**Background**

We sell garden and pool equipment online. Our customers want a cordless robot on tracks that brushes and vacuums a family pool by itself, with no hose or cable to the edge. Rivals' machines come back to us leaking, blocked with hair or broken in the parcel, and each return costs more than we earn on the sale. We plan 30,000 a year. The maker is an injection moulder with a hand assembly line. Its largest press closes with 650 tonnes, and one robot may take 45 minutes of labour.

**Goals**

- Clean floor, walls and waterline, at 15 m/min or faster.
- Run for 2 hours on a charge, at a rated 120 W and 18.5 V.
- Hold 2 litres of debris and keep back grit of 0.3 mm.
- Let the owner empty the filter with wet hands and no tools, and see from above whether it is fitted.
- Let the owner clear a blockage and change worn parts with household screwdrivers.
- Leave the factory at no more than 230 US dollars.

**Constraints**

- Pools to 3 m deep, protection IP68, chlorinated water and full sun.
- At most 470 mm long, 430 mm wide and 280 mm high, and 10 kg out of the water.
- The carrying handle takes an upward pull of 300 N, as when the robot is snatched out full of water.
- A 12 mm test finger must not touch the pump through the water outlet.
- It charges from our stock charger: 21 V, 3 A, barrel plug 5.5 × 2.5 mm.
- Packed in its carton, it survives a drop of 0.8 m on any face.

The designer's answer:

**Staying on the wall**

The wall decides the layout. A robot that sinks by itself slides down a wall unless something presses it on, and the only thing at hand is the water it pumps. So I put one propeller upright in the middle. It draws dirty water in through the floor, pulls it through the filter and throws it out of the top. The same jet cleans and presses.

The load it must hold up is weight in water. Seven blocks of closed-cell foam in the hull bring that down to about 5 N. At 250 l/min, my estimate for working speed, the outlet grille's open area of about 2,400 mm² gives 1.7 m/s and a thrust of 4.2 kg/s × 1.7 = 7 N. To hang still, the tracks then need a friction coefficient of 5/7 = 0.7. At full speed, with 290 l/min, the thrust is 9.6 N and 0.5 is enough. Climbing at 18 m/min adds about 4.5 N of drag, which asks for 1.4, or 1.0 at the pump's full speed. Wet rubber on tile may or may not give 0.7, and 1.4 is unlikely, so the wall needs a tank test, with slower climbing and the pump's full speed in reserve. Even 15 m/min asks for (5 + 3.1)/7 = 1.2, so 0.3 litres more foam must cut the weight to about 2 N; at full speed (2 + 3.1)/9.6 = 0.5 is then enough. But 0.2 litres of trapped air would then float the robot, so the tank must also show that it sinks.

Four plain wheels would be cheaper than tracks. But the belly must ride low for suction, 8.5 mm up at the drain flaps' screws, and the axles are 317.5 mm apart along the ground. On wheels those screws, up to 128 mm behind the front axle, would ground on any crest sharper than atan(8.5/128) + atan(8.5/190), about 6 degrees. A track carries the robot all along its length, if its lower run can't sag inward. I therefore put a slide rail behind each run, on the side cover. The tracks are TPU loops, 43 mm wide, moulded about 1 % short and stretched on, which saves a tensioner. At the motor's current limit, with 73 N of pull, the slack run keeps only 38 - 73/2 = 1.5 N, so an endurance test must show that creep doesn't let the lugs jump.

**One motor for a track and a brush**

Each side has its own drive, so the robot steers by speed difference. A separate brush motor would mean another shaft through the sealed box, with its seal and its driver. The cost aim rules that out. Instead, the rear wheel carries an internal gear of 68 teeth. One pinion of 17 teeth drives it, and a second takes power off for the rear brush. The front brush is turned by the front wheel. Both brushes are split in the middle, so that each half can follow its own track.

The cost aim also picks brushed 12 V gear motors. Each gives 0.9 N m at 200 rpm. Through 4:1, less a tenth, that is 3.2 N m at the wheel, or 50 N at the belt's pitch line. Climbing needs 5 N for the weight and about 500 × 0.3² × 0.1 = 4.5 N for drag. The rest is for turning, stretched tracks, bent brush fins and hair, which I can't calculate. At 45 rpm the belt runs at 18 m/min, and the pinion at 180 rpm.

Pinions and wheels are moulded acetal and run in water without grease. The drive pinion's HDPE bush takes about 140 N at rated torque, because the teeth overhang it: 140/(16 × 8) = 1.1 MPa. It slides at 0.15 m/s in gritty water, so its wear has to be measured. The rear wheel turns on a 12 mm stub axle of 316 stainless. At the current limit of 4.7 N m the track pulls with up to 2 × 38 + 73 = 149 N, 18.5 mm from the inner face of the axle's collar, and the drive pinion's teeth push with 108 N, 6 mm from it. Even without the side cover's support that makes (149 × 18.5 + 108 × 6)/170 = 20 MPa, a tenth of the steel's yield of about 205.

The rear brush turns at 180 rpm and scrubs at 0.4 m/s against the floor. The front one turns at about 84 rpm and nearly rolls. It loosens dirt rather than scrubbing. A faster front brush needs another gear stage. Whether the robot can do without stays open until this brush is tried on the waterline, which it reaches first.

**Water in, grit kept**

Water enters a slot of about 141 × 25 mm, whose mouth is rounded, and lifts a silicone flap that shuts when the pump stops. The basket is polypropylene moulded round five sheets of 250 micron polyester. Their windows add up to 227 cm², so the water passes at only 0.2 m/s. The basket holds about 1.9 litres below its rim and half a litre under its lid.

The propeller has three blades and is 63 mm across, with a pitch of 45 mm. At 2,500 rpm that pitch advances 1.9 m/s, against 1.4 m/s of flow. At 2,900 rpm I estimate 0.165 N m with the seals, against the motor's rated 0.17. That leaves no margin, so full speed is for short spells.

A clear polycarbonate dome covers the basket and shows that it is in. Three tongues hold the dome at the back, and a lever with an upright thumb tab holds each side. The levers' bowed stems are their own springs.

**Keeping three metres of water out**

At 3 m the pressure is 30 kPa, or 770 N on a box lid of 176 × 146 mm. Motors, pump motor and main board share one PC-ABS box with a 3 mm cord gasket, squeezed by 23 % under 14 screws. Ribs and two struts keep the box from closing on the pump motor: I estimate that it gives 0.1 mm there, of a gap of 1 mm. That motor gives off about 9 W at work. In a plastic seat the heat would stay in the box, so the pump hangs from a turned, hard-anodised aluminium flange that lies in the stream. It is the one machined housing I allow.

The charger fixes five cells in series: 5 × 4.2 = 21 V. Work takes 3.4 A. Two cells in parallel hold 5.2 Ah and would last 1.4 hours, allowing for the last tenth that isn't used. Three hold 7.8 Ah and last 7.1/3.4 = 2.1 hours. The pack gets its own welded case with a vent in the base, so that gas from a failing cell goes into the pool and not into the electronics. A spigot with an O-ring plugs it into the box, and six screws free it.

There are no hoses. The control panel and the sonar plug into two sealed sockets on the box's lid. Their cables have enough slack for the finished top to lie beside the open chassis. A press of the button cuts the motor supply without the controller.

**Skins, moulds and assembly**

The grey skins are ASA, which stands sun and chlorine. Chassis, shell and deck are each moulded whole. The chassis, the largest, covers about 262 × 410 mm. At 35 MPa that needs about 400 tonnes. Side covers, wheels and brush parts are the same piece left and right, which halves their moulds.

The handle's 300 N acts behind the six deck screws. Shared out as in a rigid bolt group, each of the rear two takes 240 N. Over about 8 mm of full thread, that is roughly 3 MPa of shear in the boss, and its wall carries 240/35 = 7 MPa of tension. ASA yields at about 40.

The box is built and leak-tested first, then set on the chassis with the floats. The top goes on as a unit, followed by brushes, wheels, tracks, covers, battery, basket and dome. The owner reaches the propeller by two grille screws. For tracks and brushes he prises off an inlay and takes out four screws a side.

**The brief, line by line**

The model that follows still lacks the changes to foam, cells, seams and grille. All hold up its release, the grille first, for a child's sake.

- Floor: brushed and vacuumed by layout; how clean it gets is to be tested. Walls and waterline: to be tested. At the waterline the body rises out of the water and gets heavier, which is the hardest case; how much the jet can carry there has to be worked out.
- 15 m/min: met on the floor, 18; missed on walls by the sum, and to be tested there with more foam, as the tracks may slip.
- 2 hours: met only with a new pack at working speed, 2.1. Full speed gives 1.5, the full rated 120 W only 1.1, and an ageing pack soon drops under 2. It needs fifteen 21700 cells of 5 Ah: 13.5/6.5 = 2.1 hours at 120 W, but about 0.3 kg more, a larger case, and further foam for the weight that the case's own lift doesn't carry. The wider case pushes its screws into the side floats, so whether all the foam finds room has to be checked.
- 120 W, 18.5 V: met; work takes 63 W, though short peaks reach 11.2 A, or 207 W.
- 2 litres: met, about 2.4.
- 0.3 mm grit: missed. The mesh stops it, but six 1.3 mm air holes in the basket's lid don't. I also estimate that a fifth of the flow enters by the hull's seams, unfiltered. Soft seals must close the seams; whether air still escapes has to be tested. The air holes must stay open, since wet mesh on them would hold back 4 × 0.072/0.00025 = 1,150 Pa, or 12 cm of water, and float the robot on the air under the lid. With the dome's air hole they still let a little grit by: at 2 kPa, 13 mm² × 1.2 m/s, or about 1 l/min.
- Emptying without tools, and a visible filter: met by two hand levers, a basket that lifts out and the clear dome. The force on the levers has yet to be checked with wet hands.
- Blockages and home repair: met for tracks, brushes, propeller and battery; worn shaft seals need a workshop. Will that do for the buyer?
- 3 m and IP68: to be tested. Each drive shaft has one seal, the pump shaft two.
- Size: met, within 425 × 384 × 250 mm, where 470 × 430 × 280 is allowed. Mass: met, 8.7 kg of 10, or about 9 with the larger cells.
- Handle: the screws hold by calculation; the arms need a pull test.
- Test finger: met, by 0.5 mm. The widest gap at the outlet is 11.5 mm. A child's finger still passes. The slats must stand closer, until the children's probes of IEC 61032 can't reach the blades; what that costs in flow has to be measured.
- Charger: met; its 21 V suits five cells, and the 5.5 × 2.5 mm socket carries 5 A against its 3.
- Sun and chlorine: grey skins chosen for it; the dome's polycarbonate must be a UV-stabilised grade; ageing to be tested, above all of the acetal, which chlorine attacks.
- Carton drop: to be tested, once carton and padding are designed; the model has neither yet.
- Press: met, about 400 tonnes of 650. Labour: to be timed; nearly a hundred screws are its main risk.
- 230 dollars: not costed, which must be done before release. Shared drives, brushed motors and common left and right pieces serve it.

design.py (build123d, millimetres) builds the pieces and their assembly, and ends with product, the parts list, where each made piece names the folder of its shop programs. Its other words: bodies: what moves as one, the first standing still; joins: how the copies of a body hold; joints: a tree, each at 0 in the pose drawn; stops: copies that meet at the end of a range; couples: gears, screws, belts and cables; followers: pushed along until they touch; rolls: how it runs on the floor; cables: drawn only; order: each copy with the way it comes from, and how far; show: about six seconds of the product at work; along: threaded on before the wire is fixed; limbs: a latch, tab or flap that bends as part of its piece; yearly: how many are made in a year; spec: the ratings, loads, sizes and flows of such a product; drives: what moves each axis; tools: tool points with their payload. Part 1 of 3:

FILE: design.py
"""Cordless tracked pool cleaner. The nose points to -y; the left side is +x."""

import math
from functools import cache

from build123d import *


SIDES = (1, -1)

# Mouldings
WALL, SHELL_WALL, CHASSIS_WALL, HANDLE_WALL = 2.5, 3, 3.5, 3.6
DRAFT = 1.0
PIN_DRAFT, LONG_DRAFT = 0.6, 0.8
PILOT_S, CLEAR_S, BOSS_S = 2.3, 3.2, 6.2  # for thread-forming screws ST2.9
PILOT_L, CLEAR_L, BOSS_L = 2.8, 3.8, 7.2  # for thread-forming screws ST3.5
SHUT_DRAFT = 3  # of edges beside which the mould's halves shut on each other
THIN_R, CORNER_R, SHELL_R, THICK_R = 1, 1.2, 1.5, 1.8  # inside corners, a third to a half of their walls
GATE_POST = 2.6  # across the hidden posts through which the melt enters
RIDGE = 0.4  # height of the energy directors, 90 degrees; the ultrasonic welds melt them

# Running gear: axles as (y, z), radii over the track's ribs
FRONT_R, REAR_R = 38, 68
WHEELBASE = 317.5
FRONT = (-178, FRONT_R)
REAR = (FRONT[0] + WHEELBASE, REAR_R)
SPAN = math.dist(FRONT, REAR)
RAKE = math.degrees(math.atan2(REAR_R - FRONT_R, WHEELBASE))
TRACK_X, TRACK_W = 135, 43
RIBS, RIB_H, BELT = 101, 2.2, 3.5
LUG_H = 2.8  # the track's inner teeth
TRACK_SHORT, SEAT_OVER = 2, 0.6  # the loop is drawn as moulded, so much short at each end; the wheels stretch it by 1 %, to 38 N a run
FRONT_TEETH, REAR_TEETH = 23, 43
FLANGE_X = (133.4, 134.9)
MODULE, RING_TEETH, PINION_TEETH = 1.5, 68, 17
RATIO = RING_TEETH / PINION_TEETH
MESH_R = MODULE * (RING_TEETH - PINION_TEETH) / 2
GEAR_X, WEB_X = 138, 150.5
MOTOR_ANGLE = 140  # round the rear axle, from +y
BRUSH_ANGLE = -math.degrees(math.asin((REAR_R - FRONT_R) / MESH_R))
MOTOR = (REAR[0] + MESH_R * math.cos(math.radians(MOTOR_ANGLE)), REAR[1] + MESH_R * math.sin(math.radians(MOTOR_ANGLE)))
REAR_BRUSH = (REAR[0] + MESH_R * math.cos(math.radians(BRUSH_ANGLE)), FRONT_R)
JOURNAL, BUSH_D, BUSH_X = 16, 20, 136  # spindles in the chassis's bushes
AXLE_D, AXLE_X, HUB_BORE = 12, 141, 16  # rear stub axles
AXLE_TAIL, AXLE_THREAD, AXLE_SEAT, AXLE_NIP = 114, 11.5, 127.3, 0.1
AXLE_HEX, AXLE_COLLAR, AXLE_WASHER = 16, (138, 143), (24, 2)
END_TAP, END_DRILL = 11, 14  # M4 in the ends of axles and rods
HUB_X = (144.7, 178.2)
ROD_D, HEX, HEX_X = 8, 13, 78  # brush rods and the spindles' hexagons
REAR_ROD_X, PLAY = 136.5, 0.3  # the rear rod's ends, and the play of all plain bearings

# Brushes
BRUSH_X, BRUSH_L, BRUSH_R = 0.5, 93.5, 38.5  # each fin bends as it sweeps the floor
SLEEVE_R, FINS, FLAPS = 25.2, 18, 6
SLIT = 1.5  # at its root, so that the mould's webs are strong enough
CORE_R, CORE_WEB, CORE_RIBS = 22.2, 56, 12
BAY_X, BAY_Z, BAY_R = 96, 66, 40  # half the width of their bays, at that height

# Side covers
COVER_X, COVER_H = 179, 12
COVER_INSET, INLAY_INSET, INLAY_T = 2.5, 25, 2
NOTCH_W, NOTCH_L, NOTCH_H = 20, 4.5, 3  # for prising the inlay off
HOOKS, HOOK_W, HOOK_L, BARB, BARB_ANGLE = (40, 165, 290), 8, 8.4, 0.6, 40  # of the inlay, along the line of the axles
RAIL, RAIL_X, RAIL_T, RAIL_RIBS = (28, 276), 140, 2.6, 5  # the slide rails behind both runs of the track, along the run
PEG, PEG_D, PEG_L = (195, 8), 4, 11.5  # locates the inlay
COVER_SEAT = 183  # where axle and rod end
COVER_POSTS = (95, 210)  # along the line of the axles
POST_X = 146

# Chassis
CHASSIS_X, FLOOR = 131, 15
INTAKE_Y, INTAKE_W, INTAKE_L, MOUTH_R = -96, 140, 24, 5
DRAIN = (107, -72)
BAR_PITCH, FLAP_BAR_X, FLAP_Y, FLAP_T, FLAP_MARGIN = 44, 35, -119.5, 2, 5
FLAP_HOLE, FLAP_CLAMPED = 5.6, 1.6
DRAIN_FLAP = (68, 38, [s * BAR_PITCH / 2 for s in SIDES])
INTAKE_FLAP = (INTAKE_W + 10, 44, [s * FLAP_BAR_X + t * BAR_PITCH / 2 for s in SIDES for t in SIDES])
BATTERY_Y, BATTERY_W, BATTERY_L, BATTERY_TOP, BATTERY_WALL = 48, 166, 82, 60, 4
BATTERY_SCREWS = [(s * 94, BATTERY_Y + t * 30) for s in SIDES for t in SIDES] + [(0, BATTERY_Y + t * 51) for t in SIDES]
BATTERY_SEAT = 2  # under the sunk heads of these screws
PLUG = (45, BATTERY_Y)
VENT_D, VENT_HOLE, VENT_T, VENT_SUNK = 19, 8, 0.3, 2  # the battery's vent
BOX_FEET = [(s * 68, BATTERY_Y + t * 30) for s in SIDES for t in SIDES]
DOWELS, DOWEL_D, DOWEL_H = [(s * 74, 66) for s in SIDES], 5, 5  # they locate the motor box
GATE_POCKET = (10, 0.8)
SHELL_POSTS = [(s * x, y, z) for s in SIDES for x, y, z in ((119, -150, 66), (119, -28, 97), (119, 184, 92))]
TOWER_X, CHEEK_Y = 121, -203
BULKHEAD_Y, BULKHEAD_Z = -18, 98
FLOAT_Y, FLOAT_SIZE = 158.3, (186, 25, 36)
SIDE_FLOAT, SIDE_FLOAT_SIZE = (112, 33), (26, 104, 84)
FRONT_FLOAT, FRONT_FLOAT_SIZE = (-86, 54), (27, 94, 48)
TOP_FLOAT, TOP_FLOAT_SIZE = (58, 93), (38, 74, 32)

# Motor box
BOX_Y, BOX_W, BOX_L, BOX_WALL = 61, 176, 146, 4
BOX_Z, FLANGE_Z, LID_Z = 66, 120, 137
FLANGE_W, FLANGE_T = 11, 3
LID_SCREWS = ([(s * (BOX_W / 2 + 7), y) for s in SIDES for y in (2, 39, 76)]
              + [(x, BOX_Y + t * (BOX_L / 2 + 7)) for x in (-76, -26, 26, 76) for t in SIDES])
CAP_X, CAP_PLATE, CAP_T, CAP_PITCH = 96, 3.5, 4.5, 37.5
MOTOR_PCD, PUMP_PCD = 28, 36
SHAFT_D, SHAFT_FLAT, DRIVE_FLATS, SEAL_D, SEAL_W = 8, 7, 2, 16, 7
SOCKETS, SOCKET_D, PLUG_ANGLE = [(s * 64, 22) for s in SIDES], 16, 50
SOCKET_CORD, SOCKET_GROOVE, CABLE_D = 1.2, 0.95, 5
SPIGOT_D, SPIGOT_BORE = 24, 27.2  # of the battery
LID_POSTS = [(s * 50, -14.5) for s in SIDES]
STRUTS, FLOOR_RIBS = [(s * 22, 46) for s in SIDES], (66, 85)  # against 30 kPa: floor and lid give 0.3 at most, and 0.1 at the pump motor
BOARD_Y, BOARD_W, BOARD_L, BOARD_Z, BOARD_T = 89, 130, 72, 128, 1.6
BOARD_HOLES = [(s * (BOARD_W / 2 - 4.5), t * (BOARD_L / 2 - 4.5)) for s in SIDES for t in SIDES]
BOARD_PLUGS = {"battery": (45, 28), "left": (16, 29), "right": (-10, 29), "pump": (-36, 28), "panel": (59, 10), "sonar": (-60, 12)}

# Pump
PUMP_Y, OUTLET_D, EAR_X = 21, 70, 41.5
DUCT_D, DUCT_Z, DUCT_TOP, BELL_D, BELL_R = 64, 157, 192.4, 85, 8
DUCT_LUGS = [(41 * math.cos(math.radians(a)), PUMP_Y + 41 * math.sin(math.radians(a))) for a in (90, 210, 330)]
PROP_D, PROP_Z, PROP_PITCH, BLADES, SHAFT_TOP = 63, 160, 45, 3, 172
BLADE_PLAN = [(5, 4.5), (12, 9), (20, 12), (26, 12.5), (PROP_D / 2 + 0.5, 11.5)]  # distance from the axis, and half the width there
BLADE_Z, BLADE_T, BLADE_TAPER, BLADE_EDGE, CAMBER = 174, 2.6, 0.04, 0.8, 0.04  # the camber is a share of the width
PUMP_L, PUMP_FACE = 62, LID_Z - BOX_WALL
PUMP_FLANGE_D, PUMP_FLANGE_T, PUMP_SPIGOT, PUMP_PILOT, SHAFT_HOLE = 60, 2.5, 43, (20.1, 1.6), 9
SEAL_BOSS, PUMP_HOLE = (SEAL_D + 6, BOX_WALL + 2 * SEAL_W + 0.6), 3.3
PUMP_PEGS, PUMP_PEG_HOLE = [(s * 27, 0) for s in SIDES], 3
EAR_Z = 193
SLAT_T, SLAT_PITCH = 3.1, 12.4
SLAT_WAIST, GRILLE_GATE = EAR_Z + 6, (0, PUMP_Y + SLAT_PITCH / 2)  # under their waist the slats taper toward the propeller
EARS = [(s * EAR_X, PUMP_Y) for s in SIDES]
NUBS = [(OUTLET_D / 2 * math.cos(math.radians(a)), PUMP_Y + OUTLET_D / 2 * math.sin(math.radians(a))) for a in (-48, -132)]

# Shell, deck and dome
SHELL_X = 132
SEAM = [(-230, 131), (-169, 134.5), (-100, 140), (-24, 146), (55, 154.5), (98, 163), (134, 172), (160, 177), (230, 181)]
WELL = [(0, -162.5), (38, -160), (66, -149.5), (80.6, -133), (88.4, -108), (94.6, -65), (100, -26)]
CROWN_Z, CROWN_ACROSS, CROWN_ALONG = 204, 250, 1100
SPLIT_Y, DOME_WALL, DOME_RIM = -22, 2.2, 11.5
TONGUES = (-62, 0, 62)
GRIP_X, GRIP_Z, GRIP_T = 58, 216.5, 3.2
AIR_HOLE, AIR_HOLE_D, NOSE_RIBS = (0, -146), 2.5, (-9, 0, 9)
GRIP = ((184, -126, -96.5), (220, -138, -126))  # two levels of the grip's front face: z, y at its ends, y in its middle
DECK_POSTS = [(s * x, y, z) for s in SIDES for x, y, z in ((92, 2, 166), (92, 58, 168), (87, 104, 180))]
HANDLE_POSTS = [(s * x, y, z) for s in SIDES for x, y, z in ((30, 188.5, 228), (82.5, 153, 209))]
WINDOW_Y, WINDOW_Z, WINDOW_W, WINDOW_H = 177, 137, 92, 34
SONAR_SCREW = 36

# Control panel
PANEL_Y, PANEL_Z, PANEL_SCREW = (62.5, 128), 188, (39, 71.5)
BUTTON_Y, BUTTON_D, BUTTON_Z = 103, 26, 196.5
JACK_Y, JACK_Z = 74, 199.5
GASKET_T, GASKET_CLAMPED = 1, 0.8  # under the charging socket
POD_Y, POD_W, POD_L, POD_Z = 93.5, 64, 58, 168
POD_EXIT, SPEAKER = (16, 84), (-16, 84)
PANEL_GATE, STRIP_GATE = (14, JACK_Y + 3, PANEL_Z), (0, 121.5, 194.5)  # tips of the gate posts
STRIP_T, STRIP_SEAT = 2.2, 1.5  # the light strip and the floor under it
LAMPS = [(-33.4, 97), (-29.5, 112), (-11, 120.8), (11, 120.8), (29.5, 112), (33.4, 97)]
KEY_BOARD_Z, KEY_BOARD_SCREW = 189, (22, 99)
KEY_BOARD = [(-37, 87), (37, 87), (35, 111), (24, 123), (-24, 123), (-35, 111)]
KEY_PLUGS = {"cable": (0, 112), "charger": (17, 108), "speaker": (-17, 108)}

# Latches, in their own frame: x outward, y along the hinge
LATCH_AT, LATCH_SKEW = (100.3, -86), 9
PLATE_W, PLATE_Y, PLATE_Z = 66, -88, (97.5, 136.2, 141.4)  # the plate and its screws are square to the robot
LEVER_W, PIVOT, LEVER_OPEN = 29, (6.5, 111.5), 90
KNUCKLE_D, LEVER_T, KNEE, TAB = 7, 2.2, (5.4, 17), (11.4, 53.5)  # from the pivot: the stem's outer crease, and the top of the thumb tab
LATCH_SCREW, PLATE_BACK, SEAT_SHIFT = (26, 119.5), 4.5, -1
LEDGE_Z = 146.5
PLATE_GATE = (-0.6, 0, LATCH_SCREW[1])  # tip of the gate post

# Basket
BASKET_W, BASKET_Y, BASKET_STEP_Y, BASKET_WALL = 168, (-150, -25), -130, 2
BASKET_Z, BASKET_STEP, BASKET_TOP, BASKET_R = 20, 84, 138, 40
CHIMNEY_Z, CATCH_Y, MESH_T = 35, -52, 0.3
VENT_Y, BASKET_LID_Z = -119, 185
LID_STOP, BASKET_PLAY = (63, -109), 0.3  # ribs on the lid's shoulders, and the basket's play under the dome

# Control cages of the skins, half each. HULL: from the nose round to the tail, each row from the floor up.
# HANDLE: from the grip's middle to the dome, each row from outside over the top. DECK and SENSOR: each row from the middle outward.
HULL = [
    [(0, -212, 5), (0, -211, 36), (0, -207, 58), (0, -196, 80), (0, -182, 105), (0, -168, 137), (0, -156, 181), (0, -147, 220)],
    [(48, -212, 5), (48, -211, 36), (48, -207, 58), (48, -196, 80), (47, -181, 105), (43, -166, 137), (37, -153, 181), (33, -142, 220)],
    [(90, -214, 5), (90, -213, 36), (90, -208, 59), (89, -193, 79), (86, -173, 105), (77, -152, 138), (68, -136, 181), (60, -126, 220)],
    [(118, -215, 5), (118, -214, 37), (119, -209, 63), (116, -187, 77), (107, -156, 100), (94, -124, 139), (84, -106, 181), (77, -97, 220)],
    [(150, -215, 5), (150, -214, 37), (150, -209, 67), (134, -165, 72), (115, -121, 98), (99, -88, 141), (93, -73, 180), (88, -67, 220)],
    [(200, -191, 5), (195, -171, 41), (164, -120, 83), (128, -100, 84), (118, -69, 107), (105, -49, 143), (102, -41, 182), (97, -38, 220)],
    [(200, -20, 5), (195, -20, 80), (164, -20, 103), (130, -20, 99), (119, -9, 119), (111, -4, 147), (108, -2, 184), (103, 0, 220)],
    [(200, 60, 5), (195, 60, 95), (165, 61, 117), (130, 61, 113), (120, 56, 128), (111, 51, 152), (108, 48, 186), (103, 46, 220)],
    [(200, 181, 5), (195, 166, 90), (165, 136, 133), (132, 126, 129), (119, 113, 140), (109, 104, 162), (105, 98, 190), (101, 92, 220)],
    [(150, 206, 5), (150, 204, 60), (150, 202, 100), (134, 166, 133), (114, 151, 146), (104, 136, 169), (98, 126, 194), (92, 117, 220)],
    [(110, 205, 5), (110, 203, 60), (109, 202, 92), (101, 183, 124), (90, 164, 148), (83, 144, 170), (77, 133, 195), (71, 127, 220)],
    [(56, 204, 5), (56, 202, 60), (55, 201, 88), (52, 187, 118), (48, 172, 147), (45, 156, 173), (41, 145, 197), (38, 136, 220)],
    [(0, 204, 5), (0, 202, 60), (0, 201, 88), (0, 187, 118), (0, 172, 147), (0, 159, 174), (0, 148, 198), (0, 138, 220)],
]
HANDLE = [
    [(0, 202, 222), (0, 200, 237), (0, 198, 248), (0, 185, 249), (0, 178, 240), (0, 176, 228)],
    [(44, 202, 222), (43, 200, 237), (42, 197, 247), (39, 185, 248), (37, 178, 239), (36, 176, 228)],
    [(76, 185, 216), (74, 183, 232), (71, 181, 241), (63, 175, 240), (61, 170, 233), (60, 168, 222)],
    [(92, 161, 202), (90, 157, 218), (86, 154, 224), (77, 150, 225), (74, 151, 219), (72, 152, 208)],
    [(101, 141, 188), (100, 131, 203), (97, 125, 210), (83, 125, 212), (77, 131, 205), (75, 137, 194)],
    [(107, 125, 163), (106, 104, 188), (105, 96, 200), (92, 95, 198), (76, 105, 188), (73, 127, 152)],
    [(114, 81, 140), (111, 65, 177), (110, 58, 190), (101, 58, 189), (79, 60, 181), (73, 80, 140)],
    [(114, 20, 135), (109, 16, 170), (108, 14, 185), (102, 14, 185), (81, 14, 178), (75, 20, 135)],
    [(112, -20, 135), (107, -20, 168), (106, -20, 183), (100, -20, 184), (81, -20, 178), (75, -20, 135)],
    [(109, -50, 135), (104, -50, 168), (103, -50, 182), (98, -50, 183), (78, -50, 177), (73, -50, 135)],
]
DECK = [
    [(0, -50, 203), (32, -50, 202), (62, -50, 196), (84, -50, 189), (97, -50, 184), (98, -50, 165), (99, -50, 120)],
    [(0, -15, 204), (32, -15, 202), (62, -15, 196), (84, -15, 190), (99, -15, 184), (100, -15, 165), (101, -15, 120)],
    [(0, 26, 204), (32, 26, 202), (62, 26, 196), (84, 26, 190), (99, 25, 185), (100, 25, 165), (101, 20, 120)],
    [(0, 67, 202), (33, 67, 201), (59, 66, 194), (80, 66, 189), (97, 64, 186), (98, 60, 165), (99, 52, 120)],
    [(0, 106, 199), (33, 105, 198), (54, 103, 193), (70, 98, 186), (92, 92, 185), (94, 88, 165), (95, 80, 120)],
    [(0, 136, 198), (30, 134, 195), (48, 124, 191), (64, 116, 185), (85, 110, 184), (88, 108, 164), (90, 104, 120)],
    [(0, 143, 184), (29, 142, 184), (49, 135, 184), (63, 127, 184), (79, 121, 182), (83, 121, 162), (85, 122, 120)],
    [(0, 159, 184), (29, 159, 184), (49, 152, 183), (62, 140, 182), (73, 132, 179), (78, 134, 158), (80, 138, 118)],
    [(0, 160, 168), (28, 160, 168), (48, 155, 167), (60, 147, 164), (69, 143, 158), (73, 147, 144), (75, 153, 112)],
    [(0, 168, 140), (27, 168, 140), (45, 168, 138), (56, 168, 134), (64, 168, 128), (68, 168, 118), (70, 168, 100)],
]
SENSOR = [
    [(0, 122, 166), (24, 122, 166), (46, 122, 165), (57, 122, 163), (67, 122, 157), (74, 122, 146)],
    [(0, 162, 165), (24, 162, 165), (46, 162, 164), (57, 160, 162), (68, 149, 156), (77, 131, 143)],
    [(0, 176.6, 163), (24, 176.6, 163), (46, 176.6, 162), (58, 175, 156), (69, 160, 151), (80, 137, 138)],
    [(0, 176.8, 153), (24, 176.8, 153), (47, 176.8, 153), (60, 176, 148), (71, 163, 144), (84, 140, 131)],
    [(0, 177.2, 128), (24, 177.2, 128), (48, 177.2, 128), (61, 177, 128), (73, 166, 128), (88, 141, 122)],
    [(0, 177.4, 116), (24, 177.4, 116), (48, 177.4, 116), (62, 177.4, 116), (75, 169, 114), (91, 142, 112)],
    [(0, 179, 106), (24, 179, 106), (48, 179, 106), (63, 179, 105), (77, 172, 103), (93, 143, 101)],
    [(0, 190, 92), (24, 190, 92), (48, 190, 92), (64, 188, 92), (79, 177, 92), (95, 144, 92)],
]
HANDLE_BELLY = (13, 13, 14, 17, 19, 19, 19, 19, 19, 19)


# Plain features

def steps(first, last, count):
    return [first + (last - first) * k / count for k in range(count + 1)]


def lean(height, angle=DRAFT):
    return abs(height) * math.tan(math.radians(angle))


def polar(radius, angle):
    return radius * math.cos(math.radians(angle)), radius * math.sin(math.radians(angle))


def brick(x0, x1, y0, y1, z0, z1):
    return Solid.make_box(abs(x1 - x0), abs(y1 - y0), abs(z1 - z0), Plane((min(x0, x1), min(y0, y1), min(z0, z1))))


def pin(d, z0, z1, at=(0, 0), draft=PIN_DRAFT):
    """A round boss or core pin, d across at z0; it narrows toward z1 by the draft, or widens if that is negative."""
    plane = Plane((at[0], at[1], z0), x_dir=(1, 0, 0), z_dir=(0, 0, z1 - z0))
    if not draft:
        return Solid.make_cylinder(d / 2, abs(z1 - z0), plane)
    return Solid.make_cone(d / 2, d / 2 - lean(z1 - z0, draft), abs(z1 - z0), plane)


def drawn(sketch, z0, z1, draft=DRAFT):
    """The sketch, lying at z0, drawn to z1; it narrows by the draft."""
    face = sketch.face().moved(Pos(0, 0, z0))
    face = face if face.normal_at().Z * (z1 - z0) > 0 else -face
    return Solid.extrude_taper(face, (0, 0, z1 - z0), draft) if draft else Solid.extrude(face, (0, 0, z1 - z0))


def oblong(width, length, radius, at=(0, 0)):
    with BuildSketch() as sketch:
        with Locations(at[:2]):
            RectangleRounded(width, length, radius) if radius > 0 else Rectangle(width, length)
    return sketch.sketch


def pad(width, length, radius, z0, z1, at=(0, 0), draft=DRAFT):
    """A block with round corners, of that size at z0; it narrows toward z1 by the draft, or widens if that is negative."""
    if draft < 0:
        grow = lean(z1 - z0, -draft)
        return pad(width + 2 * grow, length + 2 * grow, radius and radius + grow, z1, z0, at, -draft)
    return drawn(oblong(width, length, radius, at), z0, z1, draft)


def outline(points, radii=0):
    """A polygon with one radius, or one for each corner."""
    with BuildSketch() as sketch:
        turning = sum(a[0] * b[1] - a[1] * b[0] for a, b in zip(points, [*points[1:], points[0]]))
        Polygon(*(points if turning > 0 else points[::-1]), align=None)
        for point, radius in zip(points, radii if isinstance(radii, (list, tuple)) else [radii] * len(points)):
            if radius:
                fillet(sketch.vertices().sort_by_distance((*point, 0))[0], radius)
    return sketch.sketch


def across(sketch, x0, x1):
    """A sketch in (y, z), drawn from x0 to x1."""
    return Solid.extrude(sketch.face().moved(Plane.YZ.offset(x0).location), (x1 - x0, 0, 0))


def along(sketch, y0, y1):
    """A sketch in (x, z), drawn from y0 to y1."""
    return Solid.extrude(sketch.face().moved(Plane.XZ.offset(-y0).location), (0, y1 - y0, 0))


def turned(points, radii=0):
    """A profile in (r, z), turned about z."""
    return Solid.revolve(outline(points, radii).face().moved(Plane.XZ.location), 360, Axis.Z)


def creases(solid, inside=True):
    """The sharp inside corners of a solid, or its sharp outside edges."""
    met, found = {}, ShapeList()
    for face in solid.faces():
        for edge in face.edges():
            normal = face.normal_at(edge @ 0.5)
            if edge in met and normal.cross(met[edge]).dot(edge % 0.5) * (-1 if inside else 1) > 0.5:
                found.append(edge)
            met[edge] = normal
    return found


def rounded_end(solid, radius, end):
    """The solid with the rim of its lowest (0) or highest (-1) face rounded."""
    return solid.fillet(radius, solid.faces().sort_by(Axis.Z)[end].outer_wire().edges())


def side(s, x=0, at=(0, 0), turn=0):
    """A place on the left (1) or right (-1): z points outward from x at (y, z), and x is turned from +y toward +z."""
    return Plane((s * x, *at), x_dir=(0, *polar(1, turn)), z_dir=(s, 0, 0)).location


def both(*solids):
    return [*solids, *(solid.mirror(Plane.YZ) for solid in solids)]


def teardrop(inset, short=0):
    """The outline over the track, less inset, from the front axle along x; short draws both ends in along the straight runs."""
    shift, angle = short * math.sin(math.radians(RAKE)), 90 + RAKE
    front, rear = FRONT_R - inset + shift, REAR_R - inset - shift
    a, b = (short + polar(front, angle)[0], polar(front, angle)[1]), (SPAN - short + polar(rear, angle)[0], polar(rear, angle)[1])
    with BuildSketch() as sketch:
        with BuildLine():
            ThreePointArc(a, (short - front, 0), (a[0], -a[1]))
            Line((a[0], -a[1]), (b[0], -b[1]))
            ThreePointArc((b[0], -b[1]), (SPAN - short + rear, 0), b)
            Line(b, a)
        make_face()
    return sketch.sketch


def ridge(line, z):
    """An energy director that stands on z; line gives its outline, grown by an amount."""
    def cone(way):
        return Solid.make_loft([line(way * half).wire().moved(Pos(0, 0, z + rise)) for half, rise in ((RIDGE + 0.05, 0), (0.05, RIDGE))], ruled=True)

    return cone(1).cut(cone(-1))


def gear_outline(teeth, tip, root, thick):
    """Involute teeth of 20 degrees, one on +x; thick is added to a tooth's thickness."""
    pitch = MODULE * teeth / 2
    base = pitch * math.cos(math.radians(20))

    def half(radius):
        angles = [math.acos(base / max(r, base)) for r in (pitch, radius)]
        rolled = [math.tan(a) - a for a in angles]
        return math.degrees((math.pi * MODULE / 2 + thick) / (2 * pitch) + rolled[0] - rolled[1])

    edges, radii = [], (root, (max(root, base) + tip) / 2, tip)
    for k in range(teeth):
        middle, following = 360 * k / teeth, 360 * (k + 1) / teeth
        rising, falling = ([polar(r, middle + s * half(r)) for r in radii] for s in (-1, 1))
        edges += [Edge.make_three_point_arc(*rising), Edge.make_line(rising[-1], falling[-1]), Edge.make_three_point_arc(*falling[::-1]),
                  Edge.make_line(falling[0], polar(root, following - half(root)))]
    return Wire(edges)


def toothed(teeth, tip, root, thick, z0, z1):
    """A gear that is full size at z0 and thinner by the draft at z1."""
    less = lean(z1 - z0, PIN_DRAFT)
    return Solid.make_loft([gear_outline(teeth, tip, root, thick).moved(Pos(0, 0, z0)),
                            gear_outline(teeth, tip - less, root - less, thick - 2.2 * less).moved(Pos(0, 0, z1))], ruled=True)


def sprocket(teeth, radius, z0, z1):
    """A rim with grooves for the track's lugs, one on +x; it narrows from z0 by the draft."""
    def wire(z, less):
        corners = [(radius - less, -2.9 - less), (radius - LUG_H - 0.4 - less, -1.8 - less), (radius - LUG_H - 0.4 - less, 1.8 + less), (radius - less, 2.9 + less)]
        return Wire.make_polygon([(*polar(r, 360 * k / teeth + math.degrees(t / r)), z) for k in range(teeth) for r, t in corners])

    return Solid.make_loft([wire(z0, 0), wire(z1, lean(z1 - z0, PIN_DRAFT))], ruled=True)


def hexagon(flats):
    with BuildSketch() as sketch:
        RegularPolygon(flats / 2, 6, major_radius=False)
    return sketch.sketch


def disc(d, at):
    with BuildSketch() as sketch:
        with Locations(at):
            Circle(d / 2)
    return sketch.sketch


def d_section(d, flat, count=1):
    """A round of diameter d with so many flats, the first toward +x."""
    with BuildSketch() as sketch:
        Circle(d / 2)
        with PolarLocations(flat, count):
            Rectangle(d, d, mode=Mode.SUBTRACT)
    return sketch.sketch


# Skins

def mirrored(point):
    return -point[0], point[1], point[2]


def on_spline(points, t):
    """The point at t on the cubic B-spline of these control points, which is mirrored where it ends on x = 0."""
    ends = [mirrored(q) if abs(p[0]) < 1e-9 < abs(q[0]) else [2 * i - j for i, j in zip(p, q)] for p, q in (points[:2], points[:-3:-1])]
    k = min(max(math.floor(t), 0), len(points) - 2)
    f = t - k
    weights = ((1 - f) ** 3, 3 * f ** 3 - 6 * f * f + 4, 1 + 3 * f + 3 * f * f - 3 * f ** 3, f ** 3)
    return [sum(w * p[i] for w, p in zip(weights, [ends[0], *points, ends[1]][k:k + 4])) / 6 for i in range(3)]


def on_cage(cage, u, v, wall=0.0):
    """The point (u, v) of a cage's skin, or wall behind it."""
    step = 1e-5
    lines = [[on_spline(row, v + dv) for row in cage] for dv in (0, step, -step)]
    point, ahead, behind = (Vector(on_spline(lines[0], u + du)) for du in (0, step, -step))
    normal = ((ahead - behind) / step).cross((Vector(on_spline(lines[1], u)) - Vector(on_spline(lines[2], u))) / step).normalized()
    return point + normal * wall


def flipped(points):
    return [Vector(-p.X, p.Y, p.Z) for p in points]


def curve(points, tangents=None):
    return Edge.make_spline(points, tangents, parameters=list(range(len(points))), scale=False)


def arches(rows):
    return Solid.make_loft([Wire([curve(row), Edge.make_line(row[-1], row[0])]) for row in rows])


@cache
def hull_skin(wall=0.0):
    """The body from the floor to above the deck, wall inside its skin; it runs out past the tracks."""
    rings, levels = [], steps(0, len(HULL[0]) - 1, 21)
    for v in levels:
        half = [on_cage(HULL, u, v, -wall) for u in steps(0, len(HULL) - 1, 36)]
        if v in (levels[0], levels[-1]):
            half = [Vector(p.X, p.Y, HULL[0][round(v)][2]) for p in half]
        ways = [Vector(half[1].X, 0, 0), Vector(-half[-2].X, 0, 0)]
        rings.append(Wire([curve(half, ways), curve(flipped(half[::-1]), ways[::-1])]))
    return Solid.make_loft(rings)


def round_the_handle(half):
    """The sections of both arms, from those of one; the ends are plane."""
    half = [*half[:-1], [Vector(p.X, half[-1][0].Y, p.Z) for p in half[-1]]]
    return [flipped(row) for row in half[:0:-1]] + half


def handle_loft(cage, last, wall, run_out, more=0.0):
    """The wall is thicker by more along the free loop, which ends at the cage's sixth row."""
    half = [[on_cage(cage, u, v, wall + more * min(max((7 - u) / 2, 0), 1)) for v in steps(0, 5, 20)] for u in steps(0, last, 3 * last)]
    if wall:
        half = [[row[0] + run_out * 2, row[0] + run_out, *row, row[-1] + run_out, row[-1] + run_out * 2] for row in half]
    return arches(round_the_handle(half))


@cache
def handle_skin(wall=0.0, more=0.0):
    """The deck's flanks and the top of the handle; the room inside is open below."""
    return handle_loft(HANDLE, len(HANDLE) - 1, wall, Vector(0, 0, -3), more)


@cache
def belly_skin(wall=0.0):
    """The underside of the handle, a hairline below its top; the room inside is open above."""
    shape = ((0, 0), (0.04, 0.55), (0.2, 1), (0.8, 1), (0.96, 0.55), (1, 0))
    cage = [[[o + (i - o) * f - (k == 2) * (0.2 + deep * g) for k, (o, i) in enumerate(zip(row[0], row[-1]))] for f, g in shape]
            for row, deep in zip(HANDLE, HANDLE_BELLY)]
    return handle_loft(cage, 6, -wall, Vector(0, 0, 3))


def mound(cage, wall):
    """A skin that starts in a plane across y and ends in another, or in a level one."""
    halves = [[on_cage(cage, u, v, wall) for v in steps(0, len(cage[0]) - 1, 18)] for u in steps(0, len(cage) - 1, 3 * len(cage) - 3)]
    rows = [flipped(half[:0:-1]) + half for half in halves]
    rows[0] = [Vector(p.X, cage[0][0][1], p.Z) for p in rows[0]]
    (_, y, z), foot = cage[-1][0], cage[-1][-1]
    rows[-1] = [Vector(p.X, y, p.Z) if foot[1] == y else Vector(p.X, p.Y, z) for p in rows[-1]]
    return arches(rows)


@cache
def deck_skin(wall=0.0):
    return mound(DECK, wall)


@cache
def crown(depth=0.0):
    """All that lies depth under the crown which dome, grille and panel share."""
    half, rise = polar(CROWN_ACROSS - depth, 60)
    sections = []
    for y in steps(-210, 150, 4):
        top = crown_at(0, y) - depth
        low = top - (CROWN_ACROSS - depth) + rise
        arc = Edge.make_three_point_arc((-half, y, low), (0, y, top), (half, y, low))
        sections.append(Wire([arc, *Wire.make_polygon([(half, y, low), (half, y, 90), (-half, y, 90), (-half, y, low)], close=False).edges()]))
    return Solid.make_loft(sections)


def crown_at(x, y):
    return CROWN_Z - x * x / (2 * CROWN_ACROSS) - y * y / (2 * CROWN_ALONG)


@cache
def under_seam(depth=0.0):
    """All that lies depth under the seam between the shell and what covers it."""
    line = [(y, z - depth) for y, z in SEAM]
    with BuildSketch() as section:
        with BuildLine():
            Spline(*line)
            Polyline(line[-1], (line[-1][0], 0), (line[0][0], 0), line[0])
        make_face()
    return across(section.sketch, -160, 160)


# Shell, deck, handle, dome and latches

LATCH = Pos(*LATCH_AT, 0) * Rot(0, 0, -LATCH_SKEW)
OUTWARD = side(1)


def latch_block(width, z0, z1, radius, x0, x1, draft=DRAFT):
    """A block in the latch's frame, of that size at x0."""
    return pad(width, z1 - z0, radius, x0, x1, (0, (z0 + z1) / 2), draft).moved(OUTWARD)


def latch_pins(d, x0, x1, draft=PIN_DRAFT, shift=0):
    return [pin(d, x0, x1, (s * LATCH_SCREW[0] + shift, LATCH_SCREW[1]), draft).moved(OUTWARD) for s in SIDES]


def latch_seats(hand=1):
    """Where a latch plate lies on the shell's two bosses; z points along the screws."""
    points = [(LATCH * Pos(PLATE_BACK, s * LATCH_SCREW[0] + SEAT_SHIFT, LATCH_SCREW[1])).position for s in SIDES]
    return [side(hand, point.X, (point.Y, point.Z)) for point in points]


def plate_opening(grow, headroom=0):
    """The left latch plate's outline, drawn straight across the robot; its top follows the seam."""
    grow += 0.6
    (low, front, back), (y0, y1) = PLATE_Z, (PLATE_Y + s * (PLATE_W / 2 + grow) for s in (-1, 1))
    corners = [(y0, low - grow), (y1, low - grow), (y1, back + grow - headroom), (y0, front + grow - headroom)]
    return drawn(outline(corners, 5 + grow), 170, 80, PIN_DRAFT).moved(OUTWARD)


@cache
def shell_body(wall):
    """The shell's outer form, or what lies wall inside it."""
    with BuildPart() as body:
        add(hull_skin(wall))
        scoop = [pad(2 * x + 2 * wall, 120 + 2 * wall, r + wall, z, z + 1, (0, y + 60), 0).faces().sort_by(Axis.Z)[0].outer_wire()
                 for x, y, z, r in ((70, 200, 94 - wall, 14), (78, 178, 104 - wall, 16), (112, 158, 184, 20))]
        add(Solid.make_loft(scoop, ruled=True), mode=Mode.SUBTRACT)
        add(mound(SENSOR, wall))
        add(under_seam(wall), mode=Mode.INTERSECT)
    return body.part


@cache
def latch_recess():
    """The room of the left latch plate, less its two screw bosses."""
    room = plate_opening(0).cut(brick(-40, -4.5, -60, 60, 80, 150).moved(LATCH)).solid()
    room = room.fillet(CORNER_R, room.faces().sort_by(Axis.X)[0].edges()).cut(*(pin(BOSS_S, 0, -12, draft=-DRAFT).moved(seat) for seat in latch_seats()))
    return room.fuse(*(pin(PILOT_S, 1, -8).moved(seat) for seat in latch_seats())).solid()


def window_outline(grow, height=WINDOW_Z):
    return oblong(WINDOW_W + 2 * grow, WINDOW_H + 2 * grow, WINDOW_H / 2 + grow - 0.5, (0, height))


def well_outline(grow):
    """The opening for the basket."""
    half = [(x * (1 + grow / 92), y - grow * (SPLIT_Y - y) / 140) for x, y in WELL]
    with BuildSketch() as sketch:
        with BuildLine():
            Spline(*[mirrored((*p, 0)) for p in half[:0:-1]], *half)
            Line(half[-1], mirrored((*half[-1], 0)))
        make_face()
    return sketch.sketch


def shell_openings():
    return [drawn(well_outline(0), 122, 175, 0), pad(162, 170, 14, 135, 185, (0, 50), 0), pad(BASKET_W + 10, 20, 5, 135, 185, (0, SPLIT_Y - 8), 0)]


def bay_end(z):
    """Half the width of the brushes' bays at that height."""
    return BAY_X + (BAY_Z - z) * math.tan(math.radians(SHUT_DRAFT))


def shell_edges():
    """The rooms under the nose and the tail, round the brushes, and of the notch in each cheek."""
    bays = [along(outline([(-bay_end(0), 0), (bay_end(0), 0), (bay_end(top), top), (-bay_end(top), top)], 6), y0, y1) for top, y0, y1 in ((80, -250, -170), (72, 180, 250))]
    flare = lean(17, SHUT_DRAFT)
    notches = both(along(outline([(108.7 - flare, 20), (125.3 + flare, 20), (125.3, 37), (108.7, 37)], 2), -250, -200))
    return [brick(-160, 160, -250, 0, 0, 25), brick(-160, 160, 0, 250, 0, 44), *bays, *notches]


@cache
def make_shell():
    with BuildPart() as shell:
        add(shell_body(0))
        room = shell_body(SHELL_WALL).solid()
        add(room.fillet(SHELL_R, creases(room, inside=False).filter_by_position(Axis.Z, 80, 200).filter_by_position(Axis.X, -SHELL_X, SHELL_X)), mode=Mode.SUBTRACT)
        # housings behind the latch plates, and posts on the chassis
        front, back = (PLATE_Y + s * (PLATE_W / 2 + 3) for s in (-1, 1))
        inner = [(LATCH_AT[0] - 7.3 + (y - LATCH_AT[1]) * math.tan(math.radians(LATCH_SKEW)), y) for y in (back, front)]
        fittings = both(drawn(outline([*inner, (135, front), (135, back)], 2), 146, PLATE_Z[0] - 2.3, PIN_DRAFT))
        fittings += [pin(BOSS_L, z, z + 45, (x, y), -PIN_DRAFT).cut(pin(PILOT_L, z, z + 46, (x, y))) for x, y, z in SHELL_POSTS]
        add([solid.intersect(shell_body(SHELL_WALL / 2))[0] for solid in fittings])
        fillet(creases(shell.part).filter_by_position(Axis.Y, front - 5, back + 5), THIN_R)
        add(both(latch_recess()), mode=Mode.SUBTRACT)
        # tabs round the well locate the dome
        rim = drawn(well_outline(1.9), 128, 160, 0).intersect(under_seam(-4))[0].cut(under_seam(1))
        for x0, x1, y0, y1 in ((-9, 9, -170, -150), (34, 46, -170, -150), (-46, -34, -170, -150), (70, 100, -146, -124), (-100, -70, -146, -124),
                               (85, 110, -62, -34), (-110, -85, -62, -34)):
            add(rim.intersect(brick(x0, x1, y0, y1, 120, 170))[0])
        add(shell_openings(), mode=Mode.SUBTRACT)
        # posts that the deck is screwed to
        add([pin(12, z, z - 25, (x, y), -DRAFT).cut(under_seam(SHELL_WALL / 2)) for x, y, z in DECK_POSTS])
        add([pin(7.6, z - WALL, z - 28, (x, y), -DRAFT) for x, y, z in DECK_POSTS], mode=Mode.SUBTRACT)
        add([pin(CLEAR_L, z - 3, z, (x, y), 0) for x, y, z in DECK_POSTS], mode=Mode.SUBTRACT)
        add(along(window_outline(0.1), 168, 190), mode=Mode.SUBTRACT)
        # edges at the tracks, under the cheeks and round the brushes
        add(pad(2 * SHELL_X + 2, 500, 0, 0, 200, draft=PIN_DRAFT), mode=Mode.INTERSECT)
        add(shell_edges(), mode=Mode.SUBTRACT)
    return shell.part


def grille_block(grow, draft):
    """The grille's ring with its two ears and two keys, or their pocket in the deck."""
    ears = pad(2 * EAR_X + 11 + 2 * grow, 11 + 2 * grow, 5.3 + grow, EAR_Z, 210, (0, PUMP_Y), draft)
    return ears.fuse(*(pin(d + 2 * grow, EAR_Z, 210, at, draft) for d, at in ((OUTLET_D, (0, PUMP_Y)), *((5, nub) for nub in NUBS))))


def panel_outline(grow):
    (y0, y1), g = PANEL_Y, grow
    return outline([(-49.5 - 1.15 * g, y0 - g), (49.5 + 1.15 * g, y0 - g), (40 + 0.87 * g, y1 + g), (-40 - 0.87 * g, y1 + g)], [max(7 + g, 0.5)] * 2 + [26 + g] * 2)


@cache
def deck_body(wall):
    return handle_skin(wall).fuse(deck_skin(wall))


def tongue_slots():
    """Slots in the deck's front face: three for the dome's tongues, and one at each side that drains the flank."""
    slots = [brick(x - 5.5, x + 5.5, SPLIT_Y - 5, SPLIT_Y + 4.5, crown_at(x, SPLIT_Y) - 12, crown_at(x, SPLIT_Y) - 6.5) for x in TONGUES]
    return slots + both(brick(97, 100.5, SPLIT_Y - 5, SPLIT_Y + 4.5, 154, 166))


@cache
def make_deck():
    front = SPLIT_Y + 0.2
    screws = [(s * PANEL_SCREW[0], PANEL_SCREW[1]) for s in SIDES]
    with BuildPart() as deck:
        add(deck_body(0))
        # the room inside, and the arch in the front face through which the pump draws
        behind = across(outline([(front + 2.4, 130), (230, 130), (230, 260), (front + 3.8, 260)]), -130, 130)
        arch = outline([(-92, 130), (92, 130), (90, 172), (0, 187), (-90, 172)], [0, 0, 22, 200, 22])
        add(handle_skin(SHELL_WALL, HANDLE_WALL - SHELL_WALL).fuse(deck_skin(SHELL_WALL)).intersect(behind), mode=Mode.SUBTRACT)
        add(along(arch, front - 1, front + 5), mode=Mode.SUBTRACT)
        add(dome_back(0.4), mode=Mode.SUBTRACT)
        fillet(creases(deck.part).filter_by_position(Axis.Y, front + 2, front + 5).filter_by_position(Axis.Z, 190, 210), SHELL_R)
        # collar of the outlet, tray of the panel, bosses, and ribs that tie those of the handle to its walls
        for solid in (pin(OUTLET_D + 4.4, EAR_Z - 2.5, 210, (0, PUMP_Y), -DRAFT), drawn(panel_outline(2.7), 210, PANEL_Z - 4)):
            add(solid.intersect(deck_body(SHELL_WALL / 2)))
        fillet(creases(deck.part).filter_by_position(Axis.X, -55, 55).filter_by_position(Axis.Y, front + 5, 135).filter_by_position(Axis.Z, PANEL_Z - 3.5, 205), 0.7)
        fittings = [pin(d, EAR_Z - 2, 210, at, -DRAFT) for d, places in ((15.4, EARS), (9.4, NUBS)) for at in places]
        fittings += [pin(BOSS_L, z, z + 40, (x, y), -PIN_DRAFT).cut(pin(PILOT_L, z, z + 41, (x, y))) for x, y, z in DECK_POSTS]
        fittings += [pin(BOSS_S, z, z + 30, (x, y), -PIN_DRAFT).cut(pin(PILOT_S, z, z + 31, (x, y))) for x, y, z in HANDLE_POSTS]
        fittings += [pad(1.6, 40, 0, z + 1, z + 30, (x, y), -PIN_DRAFT).cut(pin(BOSS_S - 2, z, z + 31, (x, y))) for x, y, z in HANDLE_POSTS]
        fittings += [pin(13, 163, 210, at, -PIN_DRAFT).cut(pin(9.2, 163, 211, at)) for at in LID_POSTS]
        for solid in fittings:
            add(solid.intersect(deck_body(SHELL_WALL / 2)))
        add([pin(BOSS_S, EAR_Z - 10, EAR_Z, at, -PIN_DRAFT) for at in EARS] + [pin(BOSS_S, PANEL_Z - 11, PANEL_Z - 3, at, -PIN_DRAFT) for at in screws])
        add([grille_block(0.15, -PIN_DRAFT), pin(OUTLET_D - 1, 185, EAR_Z + 1, (0, PUMP_Y), 0)], mode=Mode.SUBTRACT)
        add([drawn(panel_outline(0.55), 210, PANEL_Z - 2), pad(POD_W + 2.2, POD_L + 2.2, 15.1, 175, PANEL_Z, (0, POD_Y), 0)], mode=Mode.SUBTRACT)
        add([pin(PILOT_S, EAR_Z, EAR_Z - 8.5, at) for at in EARS] + [pin(PILOT_S, PANEL_Z - 2, PANEL_Z - 9.5, at) for at in screws], mode=Mode.SUBTRACT)
        add(tongue_slots(), mode=Mode.SUBTRACT)
        add(under_seam(-0.15), mode=Mode.SUBTRACT)
        fillet(creases(deck.part).sort_by(SortBy.LENGTH)[-2:], CORNER_R)  # the roots of the handle's arms
    return deck.part


@cache
def make_handle_underside():
    with BuildPart() as underside:
        add(belly_skin(0))
        add(belly_skin(WALL), mode=Mode.SUBTRACT)
        for x, y, z in HANDLE_POSTS:
            add([pin(9.6, z, z - 8, (x, y), -DRAFT), pin(9.6, z, z - 30, (x, y), -DRAFT).cut(pin(5, z - 2, z - 31, (x, y))).intersect(belly_skin(1))[0]])
            # a rib ties each post to the rear wall
            add(pad(1.3, 22, 0, z - 7, z - 30, (x, y + 15), -PIN_DRAFT).intersect(belly_skin(1))[0])
        add([pin(6.2, z - 2, z - 32, (x, y), -PIN_DRAFT) for x, y, z in HANDLE_POSTS], mode=Mode.SUBTRACT)
        add([pin(CLEAR_S, z - 3, z, (x, y), 0) for x, y, z in HANDLE_POSTS], mode=Mode.SUBTRACT)
        add([under_seam(-0.3), deck_skin(-0.3)], mode=Mode.SUBTRACT)
    return underside.part


def ahead_of_grip(depth):
    """All that lies ahead of the grip's front face, or of one at that depth behind it."""
    levels, x = [], GRIP_X + 2
    for z, ends, middle in GRIP:
        corners = [(x, ends + depth, z), (x, -200, z), (-x, -200, z), (-x, ends + depth, z)]
        levels.append(Wire([Edge.make_three_point_arc(corners[-1], (0, middle + depth, z), corners[0]), *Wire.make_polygon(corners, close=False).edges()]))
    return Solid.make_loft(levels, ruled=True)


def dome_grip():
    """A curved blade that leans toward the nose."""
    face = outline([(-GRIP_X, 186), (GRIP_X, 186), (GRIP_X - 5, GRIP_Z - 4), (0, GRIP_Z + 0.5), (5 - GRIP_X, GRIP_Z - 4)], [0, 0, 4, 400, 4])
    return ahead_of_grip(GRIP_T).intersect(along(face, -160, -80))[0].cut(ahead_of_grip(0), crown(1))


def dome_back(y, draft=PIN_DRAFT):
    """All that lies ahead of the dome's back face, or of one y behind it."""
    return across(outline([(-210, 110), (SPLIT_Y + y + lean(65, draft), 110), (SPLIT_Y + y - lean(65, draft), 240), (-210, 240)]), -140, 140)


def air_hole():
    return pin(AIR_HOLE_D + 0.1, 188, 200, AIR_HOLE)

@cache
def make_dome():
    back = SPLIT_Y - 0.2
    with BuildPart() as dome:
        add(hull_skin(0).intersect(crown(0))[0].intersect(dome_back(0)))
        fillet([edge for edge in dome.edges() if edge.bounding_box().min.Z > 175 and edge.center().Y < back - 5], 2.5)
        # ledges that the latches snap over; a step behind each lever keeps the dome from sliding forward
        ledge = pad(10.2, LEVER_W + 3, 0, 130, LEDGE_Z, (0.1, 1.5))
        step = pad(9.4, 2.2, 0, LEDGE_Z, LEDGE_Z + 3, (0.1, LEVER_W / 2 + 1.5))
        bead = along(outline([(2.3, LEDGE_Z), (4.85, LEDGE_Z), (4.75, LEDGE_Z + 1), (4.3, LEDGE_Z + 1)]), -10, 10)
        add(both(*[solid.moved(LATCH) for solid in (ledge, step, bead)]))
        inside = crown(DOME_WALL).intersect(dome_back(-DOME_WALL - 0.3, -PIN_DRAFT))[0].fuse(crown(DOME_RIM))
        add(hull_skin(DOME_WALL).intersect(inside), mode=Mode.SUBTRACT)
        fillet(creases(dome.part).filter_by_position(Axis.Z, 170, 210), THIN_R)
        add(dome_grip())
        fillet(creases(dome.part).filter_by_position(Axis.Z, 190, GRIP_Z).sort_by(SortBy.LENGTH)[-2:], THIN_R)
        add(both(pad(9, LEVER_W - 1, 0, 130, LEDGE_Z - DOME_WALL, (-2, 1.5)).moved(LATCH)), mode=Mode.SUBTRACT)
        # ribs along the back edge keep the basket from lifting
        add([pad(1.3, 15, 0, BASKET_LID_Z + BASKET_PLAY, 210, (x, back - 9), -PIN_DRAFT).intersect(crown(1))[0] for x in (-46, -30, -14, 14, 30, 46)])
        # three ribs in the nose stand over the shell's middle tab, and a hole ahead of the grip lets the air out
        add([pad(1.3, 8, 0, 139.4, 156, (x, WELL[0][1] - 3.6), -PIN_DRAFT).intersect(hull_skin(DOME_WALL / 2))[0] for x in NOSE_RIBS])
        add(air_hole(), mode=Mode.SUBTRACT)
        for x in TONGUES:
            z = crown_at(x, SPLIT_Y)
            add(across(outline([(back - 1, z - 10.3), (back + 3, z - 10.3), (back + 3, z - 9.6), (back, z - 6.6), (back - 1, z - 6.6)]), x - 4.5, x + 4.5))
        add(under_seam(-0.02), mode=Mode.SUBTRACT)
    return dome.part


def latch_skin(wall):
    return hull_skin(wall).moved(LATCH.inverse())


def hinge_bore(d):
    return pin(d, -22, 22, draft=0).moved(Plane((PIVOT[0], 0, PIVOT[1]), z_dir=(0, 1, 0)).location)


def plate_scoop(wall):
    return Solid.make_cone(3.8 + wall, 1.2 + wall, 10 + 2 * wall, Plane((17.4, -30 - wall, 110), z_dir=(0, 1, 0)))


def on_seats(pins, rise):
    """The pins, less what lies under the plane that is rise above their screw's seat."""
    return [solid.cut(pin(20, rise, -10, draft=0).moved(LATCH.inverse() * seat)) for solid, seat in zip(pins, latch_seats())]


def plate_cuts():
    """What the outer half of the mould forms in a latch plate: the lever's pocket, the counterbores and the scoop at the pin's end."""
    counterbores = on_seats(latch_pins(7, PLATE_BACK, 30, -PIN_DRAFT), WALL)
    return [latch_block(LEVER_W + 1.6, 107.6, 150, 1, 2.3, 40, -PIN_DRAFT), *counterbores, plate_scoop(0)]


@cache
def make_left_latch_plate():
    with BuildPart() as plate:
        add(latch_skin(-0.3).intersect(plate_opening(-0.25, 0.4).moved(LATCH.inverse())))
        add(latch_skin(1.9), mode=Mode.SUBTRACT)
        add(latch_block(LEVER_W + 7, 105.4, PLATE_Z[1] - 0.2, 2, 0.3, 30, -PIN_DRAFT).intersect(latch_skin(0.8)))
        add(on_seats(latch_pins(11, PLATE_BACK - 1, 14, DRAFT), 0))
        add(pin(GATE_POST, 1, PLATE_GATE[0], PLATE_GATE[1:], DRAFT).moved(OUTWARD))
        add([*plate_cuts(), *latch_pins(CLEAR_L, PLATE_BACK - 1, 10, 0, SEAT_SHIFT + 0.2), hinge_bore(2.95)], mode=Mode.SUBTRACT)
    return plate.part


def make_right_latch_plate():
    with BuildPart() as plate:
        add(make_left_latch_plate())
        mirror(about=Plane.XZ, mode=Mode.REPLACE)
    return plate.part


def make_latch_lever():
    """It lies with its hinge on the z axis; y points up the lever. The bowed stem is the spring that lets the tooth ride over the dome's bead."""
    hook, (knee, crease), (tab, top) = LEDGE_Z - PIVOT[1], KNEE, TAB
    outer = [(LEVER_T, 0), KNEE, (knee - 1.6, hook + 1), (tab - 0.6, hook + 4)]
    thumb = [(tab, top), (tab - LEVER_T, top), (tab - LEVER_T - 0.5, hook + 5.6)]
    tooth = [(-7, hook + 3), (-7, hook + 0.7), (-4.9, hook + 0.1), (-4.4, hook + 0.1), (-2.2, hook + 1.2)]
    inner = [(knee - 1.6 - LEVER_T, hook + 1.2), (knee - LEVER_T, crease), (0, 0)]
    profile = outline(outer + thumb + tooth + inner, [0, 0, 2, 2.5, 0, 0, 1, 0, 0, 0, 0, 0, 1, 0, 0])
    with BuildPart() as lever:
        for end in SIDES:
            add([drawn(profile, 0, end * LEVER_W / 2, PIN_DRAFT), pin(KNUCKLE_D, 0, end * LEVER_W / 2)])
        fillet([edge for edge in lever.edges() if edge.bounding_box().min.Y > top - 0.5 and abs(edge.center().Z) > LEVER_W / 2 - 0.1], 4)
        add([pin(3.15, 0, end * LEVER_W / 2, draft=-PIN_DRAFT) for end in SIDES], mode=Mode.SUBTRACT)
    return lever.part


# Outlet grille and control panel

def make_grille():
    flank = [(0.4, EAR_Z), (1.1, EAR_Z + 2), (SLAT_T / 2, SLAT_WAIST), (SLAT_T / 2 - lean(212 - SLAT_WAIST), 212)]
    slat = across(outline(flank + [(-y, z) for y, z in flank[::-1]]), -OUTLET_D / 2, OUTLET_D / 2)
    slats = [slat.moved(Pos(0, PUMP_Y + SLAT_PITCH * k)) for k in (-1.5, -0.5, 0.5, 1.5)]
    with BuildPart() as grille:
        add(grille_block(0, PIN_DRAFT).intersect(crown(-1.2)))
        for end in (EAR_Z, 211):
            add(pin(OUTLET_D - 6.8, SLAT_WAIST, end, (0, PUMP_Y), -DRAFT).cut(*slats), mode=Mode.SUBTRACT)
        add(pin(GATE_POST, EAR_Z, SLAT_WAIST, GRILLE_GATE, -DRAFT))
        add([pin(6.6, EAR_Z + 2, 210, at, -DRAFT) for at in EARS] + [pin(CLEAR_S, EAR_Z, 210, at, 0) for at in EARS], mode=Mode.SUBTRACT)
        # ears and keys are cored from below
        add([pad(2.8, 8, 1, EAR_Z, EAR_Z + 6.5, (s * OUTLET_D / 2, PUMP_Y)) for s in SIDES] + [pin(2.4, EAR_Z, EAR_Z + 8.5, at) for at in NUBS], mode=Mode.SUBTRACT)
    return grille.part


def strip_outline(grow):
    """The light strip: a horseshoe round the button."""
    with BuildSketch() as sketch:
        with BuildLine():
            FilletPolyline((33.5, 96), (30.5, 121.5), (-30.5, 121.5), (-33.5, 96), radius=19)
            offset(amount=3.2 + grow)
        make_face()
    return sketch.sketch


def cap_outline(grow):
    y0, y1 = PANEL_Y[0] + 2.5 - grow, JACK_Y + 9.5 + grow
    return outline([(-19 - grow, y0), (19 + grow, y0), (15.5 + grow, y1), (-15.5 - grow, y1)], [r + grow for r in (3, 3, 7, 7)])


def panel_wells():
    """What the show side of the mould forms in the panel."""
    return [pin(BUTTON_D + 0.2, BUTTON_Z, 210, (0, BUTTON_Y), -DRAFT), drawn(cap_outline(0.3), 210, JACK_Z),
            *(pin(6.2, 195, 210, (s * PANEL_SCREW[0], PANEL_SCREW[1]), -DRAFT) for s in SIDES)]


def make_panel():
    screws = [(s * PANEL_SCREW[0], PANEL_SCREW[1]) for s in SIDES]
    posts, board_top = [(s * KEY_BOARD_SCREW[0], KEY_BOARD_SCREW[1]) for s in SIDES], KEY_BOARD_Z + BOARD_T
    with BuildPart() as panel:
        add(drawn(panel_outline(0), PANEL_Z, 210).intersect(crown(-1)))
        room = drawn(panel_outline(-2), PANEL_Z, 210).intersect(crown(1.2))[0]
        pads = [pin(BUTTON_D + 3, BUTTON_Z - 1.8, 210, (0, BUTTON_Y), -DRAFT), pad(42, 26, 6, JACK_Z - 2, 210, (0, JACK_Y - 1), -DRAFT)]
        pads += [pin(10, 193, 210, at, -DRAFT) for at in screws] + [pin(7, PANEL_Z, 194, at, -DRAFT) for at in screws]
        # a floor runs on under the light strip, and two bosses carry the key board
        pads += [pad(120, 50, 0, 210, 190, (0, 115.5)).cut(crown(STRIP_T + STRIP_SEAT - 1)), *(pin(BOSS_S, board_top, 210, at, -DRAFT) for at in posts)]
        add(room.cut(*pads, pin(GATE_POST, JACK_Z - 1, PANEL_GATE[2], PANEL_GATE, DRAFT)), mode=Mode.SUBTRACT)
        add(panel_wells(), mode=Mode.SUBTRACT)
        add([pin(CLEAR_S, PANEL_Z, 200, at, -PIN_DRAFT) for at in screws] + [pin(PILOT_S + 0.15, board_top, board_top + 7, at) for at in posts], mode=Mode.SUBTRACT)
        add([pin(15, 190, 200, (0, BUTTON_Y), 0), pin(12.1, 190, 200, (0, JACK_Y), 0)], mode=Mode.SUBTRACT)
        # the water presses the strip on to this seat; the lamps shine through six windows in it, and a seventh takes its gate post
        add(drawn(strip_outline(0.15), 192, 210, 0).cut(crown(STRIP_T - 1)), mode=Mode.SUBTRACT)
        add([pin(3, 192, 200, at, 0) for at in (*LAMPS, STRIP_GATE)], mode=Mode.SUBTRACT)
    return panel.part


def make_light_strip():
    with BuildPart() as strip:
        add(drawn(strip_outline(0), 190, 210, 0).intersect(crown(-1)))
        add(crown(STRIP_T - 1), mode=Mode.SUBTRACT)
        add(pin(1.6, STRIP_GATE[2] + STRIP_T, STRIP_GATE[2], STRIP_GATE, DRAFT))
    return strip.part


def make_button():
    """A soft key whose stem reaches a tact switch of 5 N. Its web is so small that 3 m of water press it with only 3.7 N."""
    with BuildPart() as button:
        add(turned([(0, -0.65), (2.2, -0.65), (2.6, 1.2), (7.6, 1.2), (7.8, 0), (BUTTON_D / 2, 0), (BUTTON_D / 2, 3.4), (11.6, 3.4), (10.4, 1.9),
                    (4.9, 1.9), (4.6, 4), (3, 4.5), (0, 4.6)]))
    return button.part


def make_port_cap():
    """It holds and seals twice: by a bead that is 0.25 tight in the panel's well, and by a plug 6.5 deep in the socket's mouth of 5.7."""
    bead = [cap_outline(grow).wire().moved(Pos(0, 0, JACK_Z + z)) for grow, z in ((-0.2, 0), (0.4, 0.8), (0.4, 1.5), (0.1, 2), (0.1, 5.5))]
    with BuildPart() as cap:
        add(Solid.make_loft(bead, ruled=True))
        fillet(cap.edges().group_by(Axis.Z)[-1], 1.5)
        add(drawn(cap_outline(-1.6), JACK_Z, JACK_Z + 3.2, 0), mode=Mode.SUBTRACT)
        add(turned([(0, 3.2), (3.05, 3.2), (3.05, -3), (2.4, -4.2), (1.6, -4.2), (1.3, -3.6), (1.3, 0.3), (0, 0.3)]).moved(Pos(0, JACK_Y, JACK_Z)))
    return cap.part


def make_panel_pod():
    """The sealed back of the panel."""
    screws = [(s * PANEL_SCREW[0], PANEL_SCREW[1]) for s in SIDES]
    with BuildPart() as pod:
        add([drawn(panel_outline(0), PANEL_Z - 2, PANEL_Z, 0), rounded_end(pad(POD_W, POD_L, 14, PANEL_Z - 2, POD_Z, (0, POD_Y)), THIN_R + 2, 0)])
        add(pad(POD_W - 4, POD_L - 4, 12, PANEL_Z, POD_Z + 2, (0, POD_Y)), mode=Mode.SUBTRACT)
        fillet(creases(pod.part), THIN_R)
        # a tongue locates it in the panel and keeps the flash in; energy directors run round the rim and both screw holes
        add(drawn(panel_outline(-2.1), PANEL_Z, PANEL_Z + 0.8, 0).cut(drawn(panel_outline(-3.3), PANEL_Z, PANEL_Z + 1, 0)))
        add([ridge(lambda grow: panel_outline(grow - 1), PANEL_Z), *(ridge(lambda grow: disc(5.1 + 2 * grow, at), PANEL_Z) for at in screws)])
        add([pin(CLEAR_S, 180, 190, at, 0) for at in screws], mode=Mode.SUBTRACT)
        add([pin(8, POD_Z, POD_Z + 2, POD_EXIT, 0), pin(12.3, POD_Z, POD_Z + 2, SPEAKER, 0)], mode=Mode.SUBTRACT)
    return pod.part
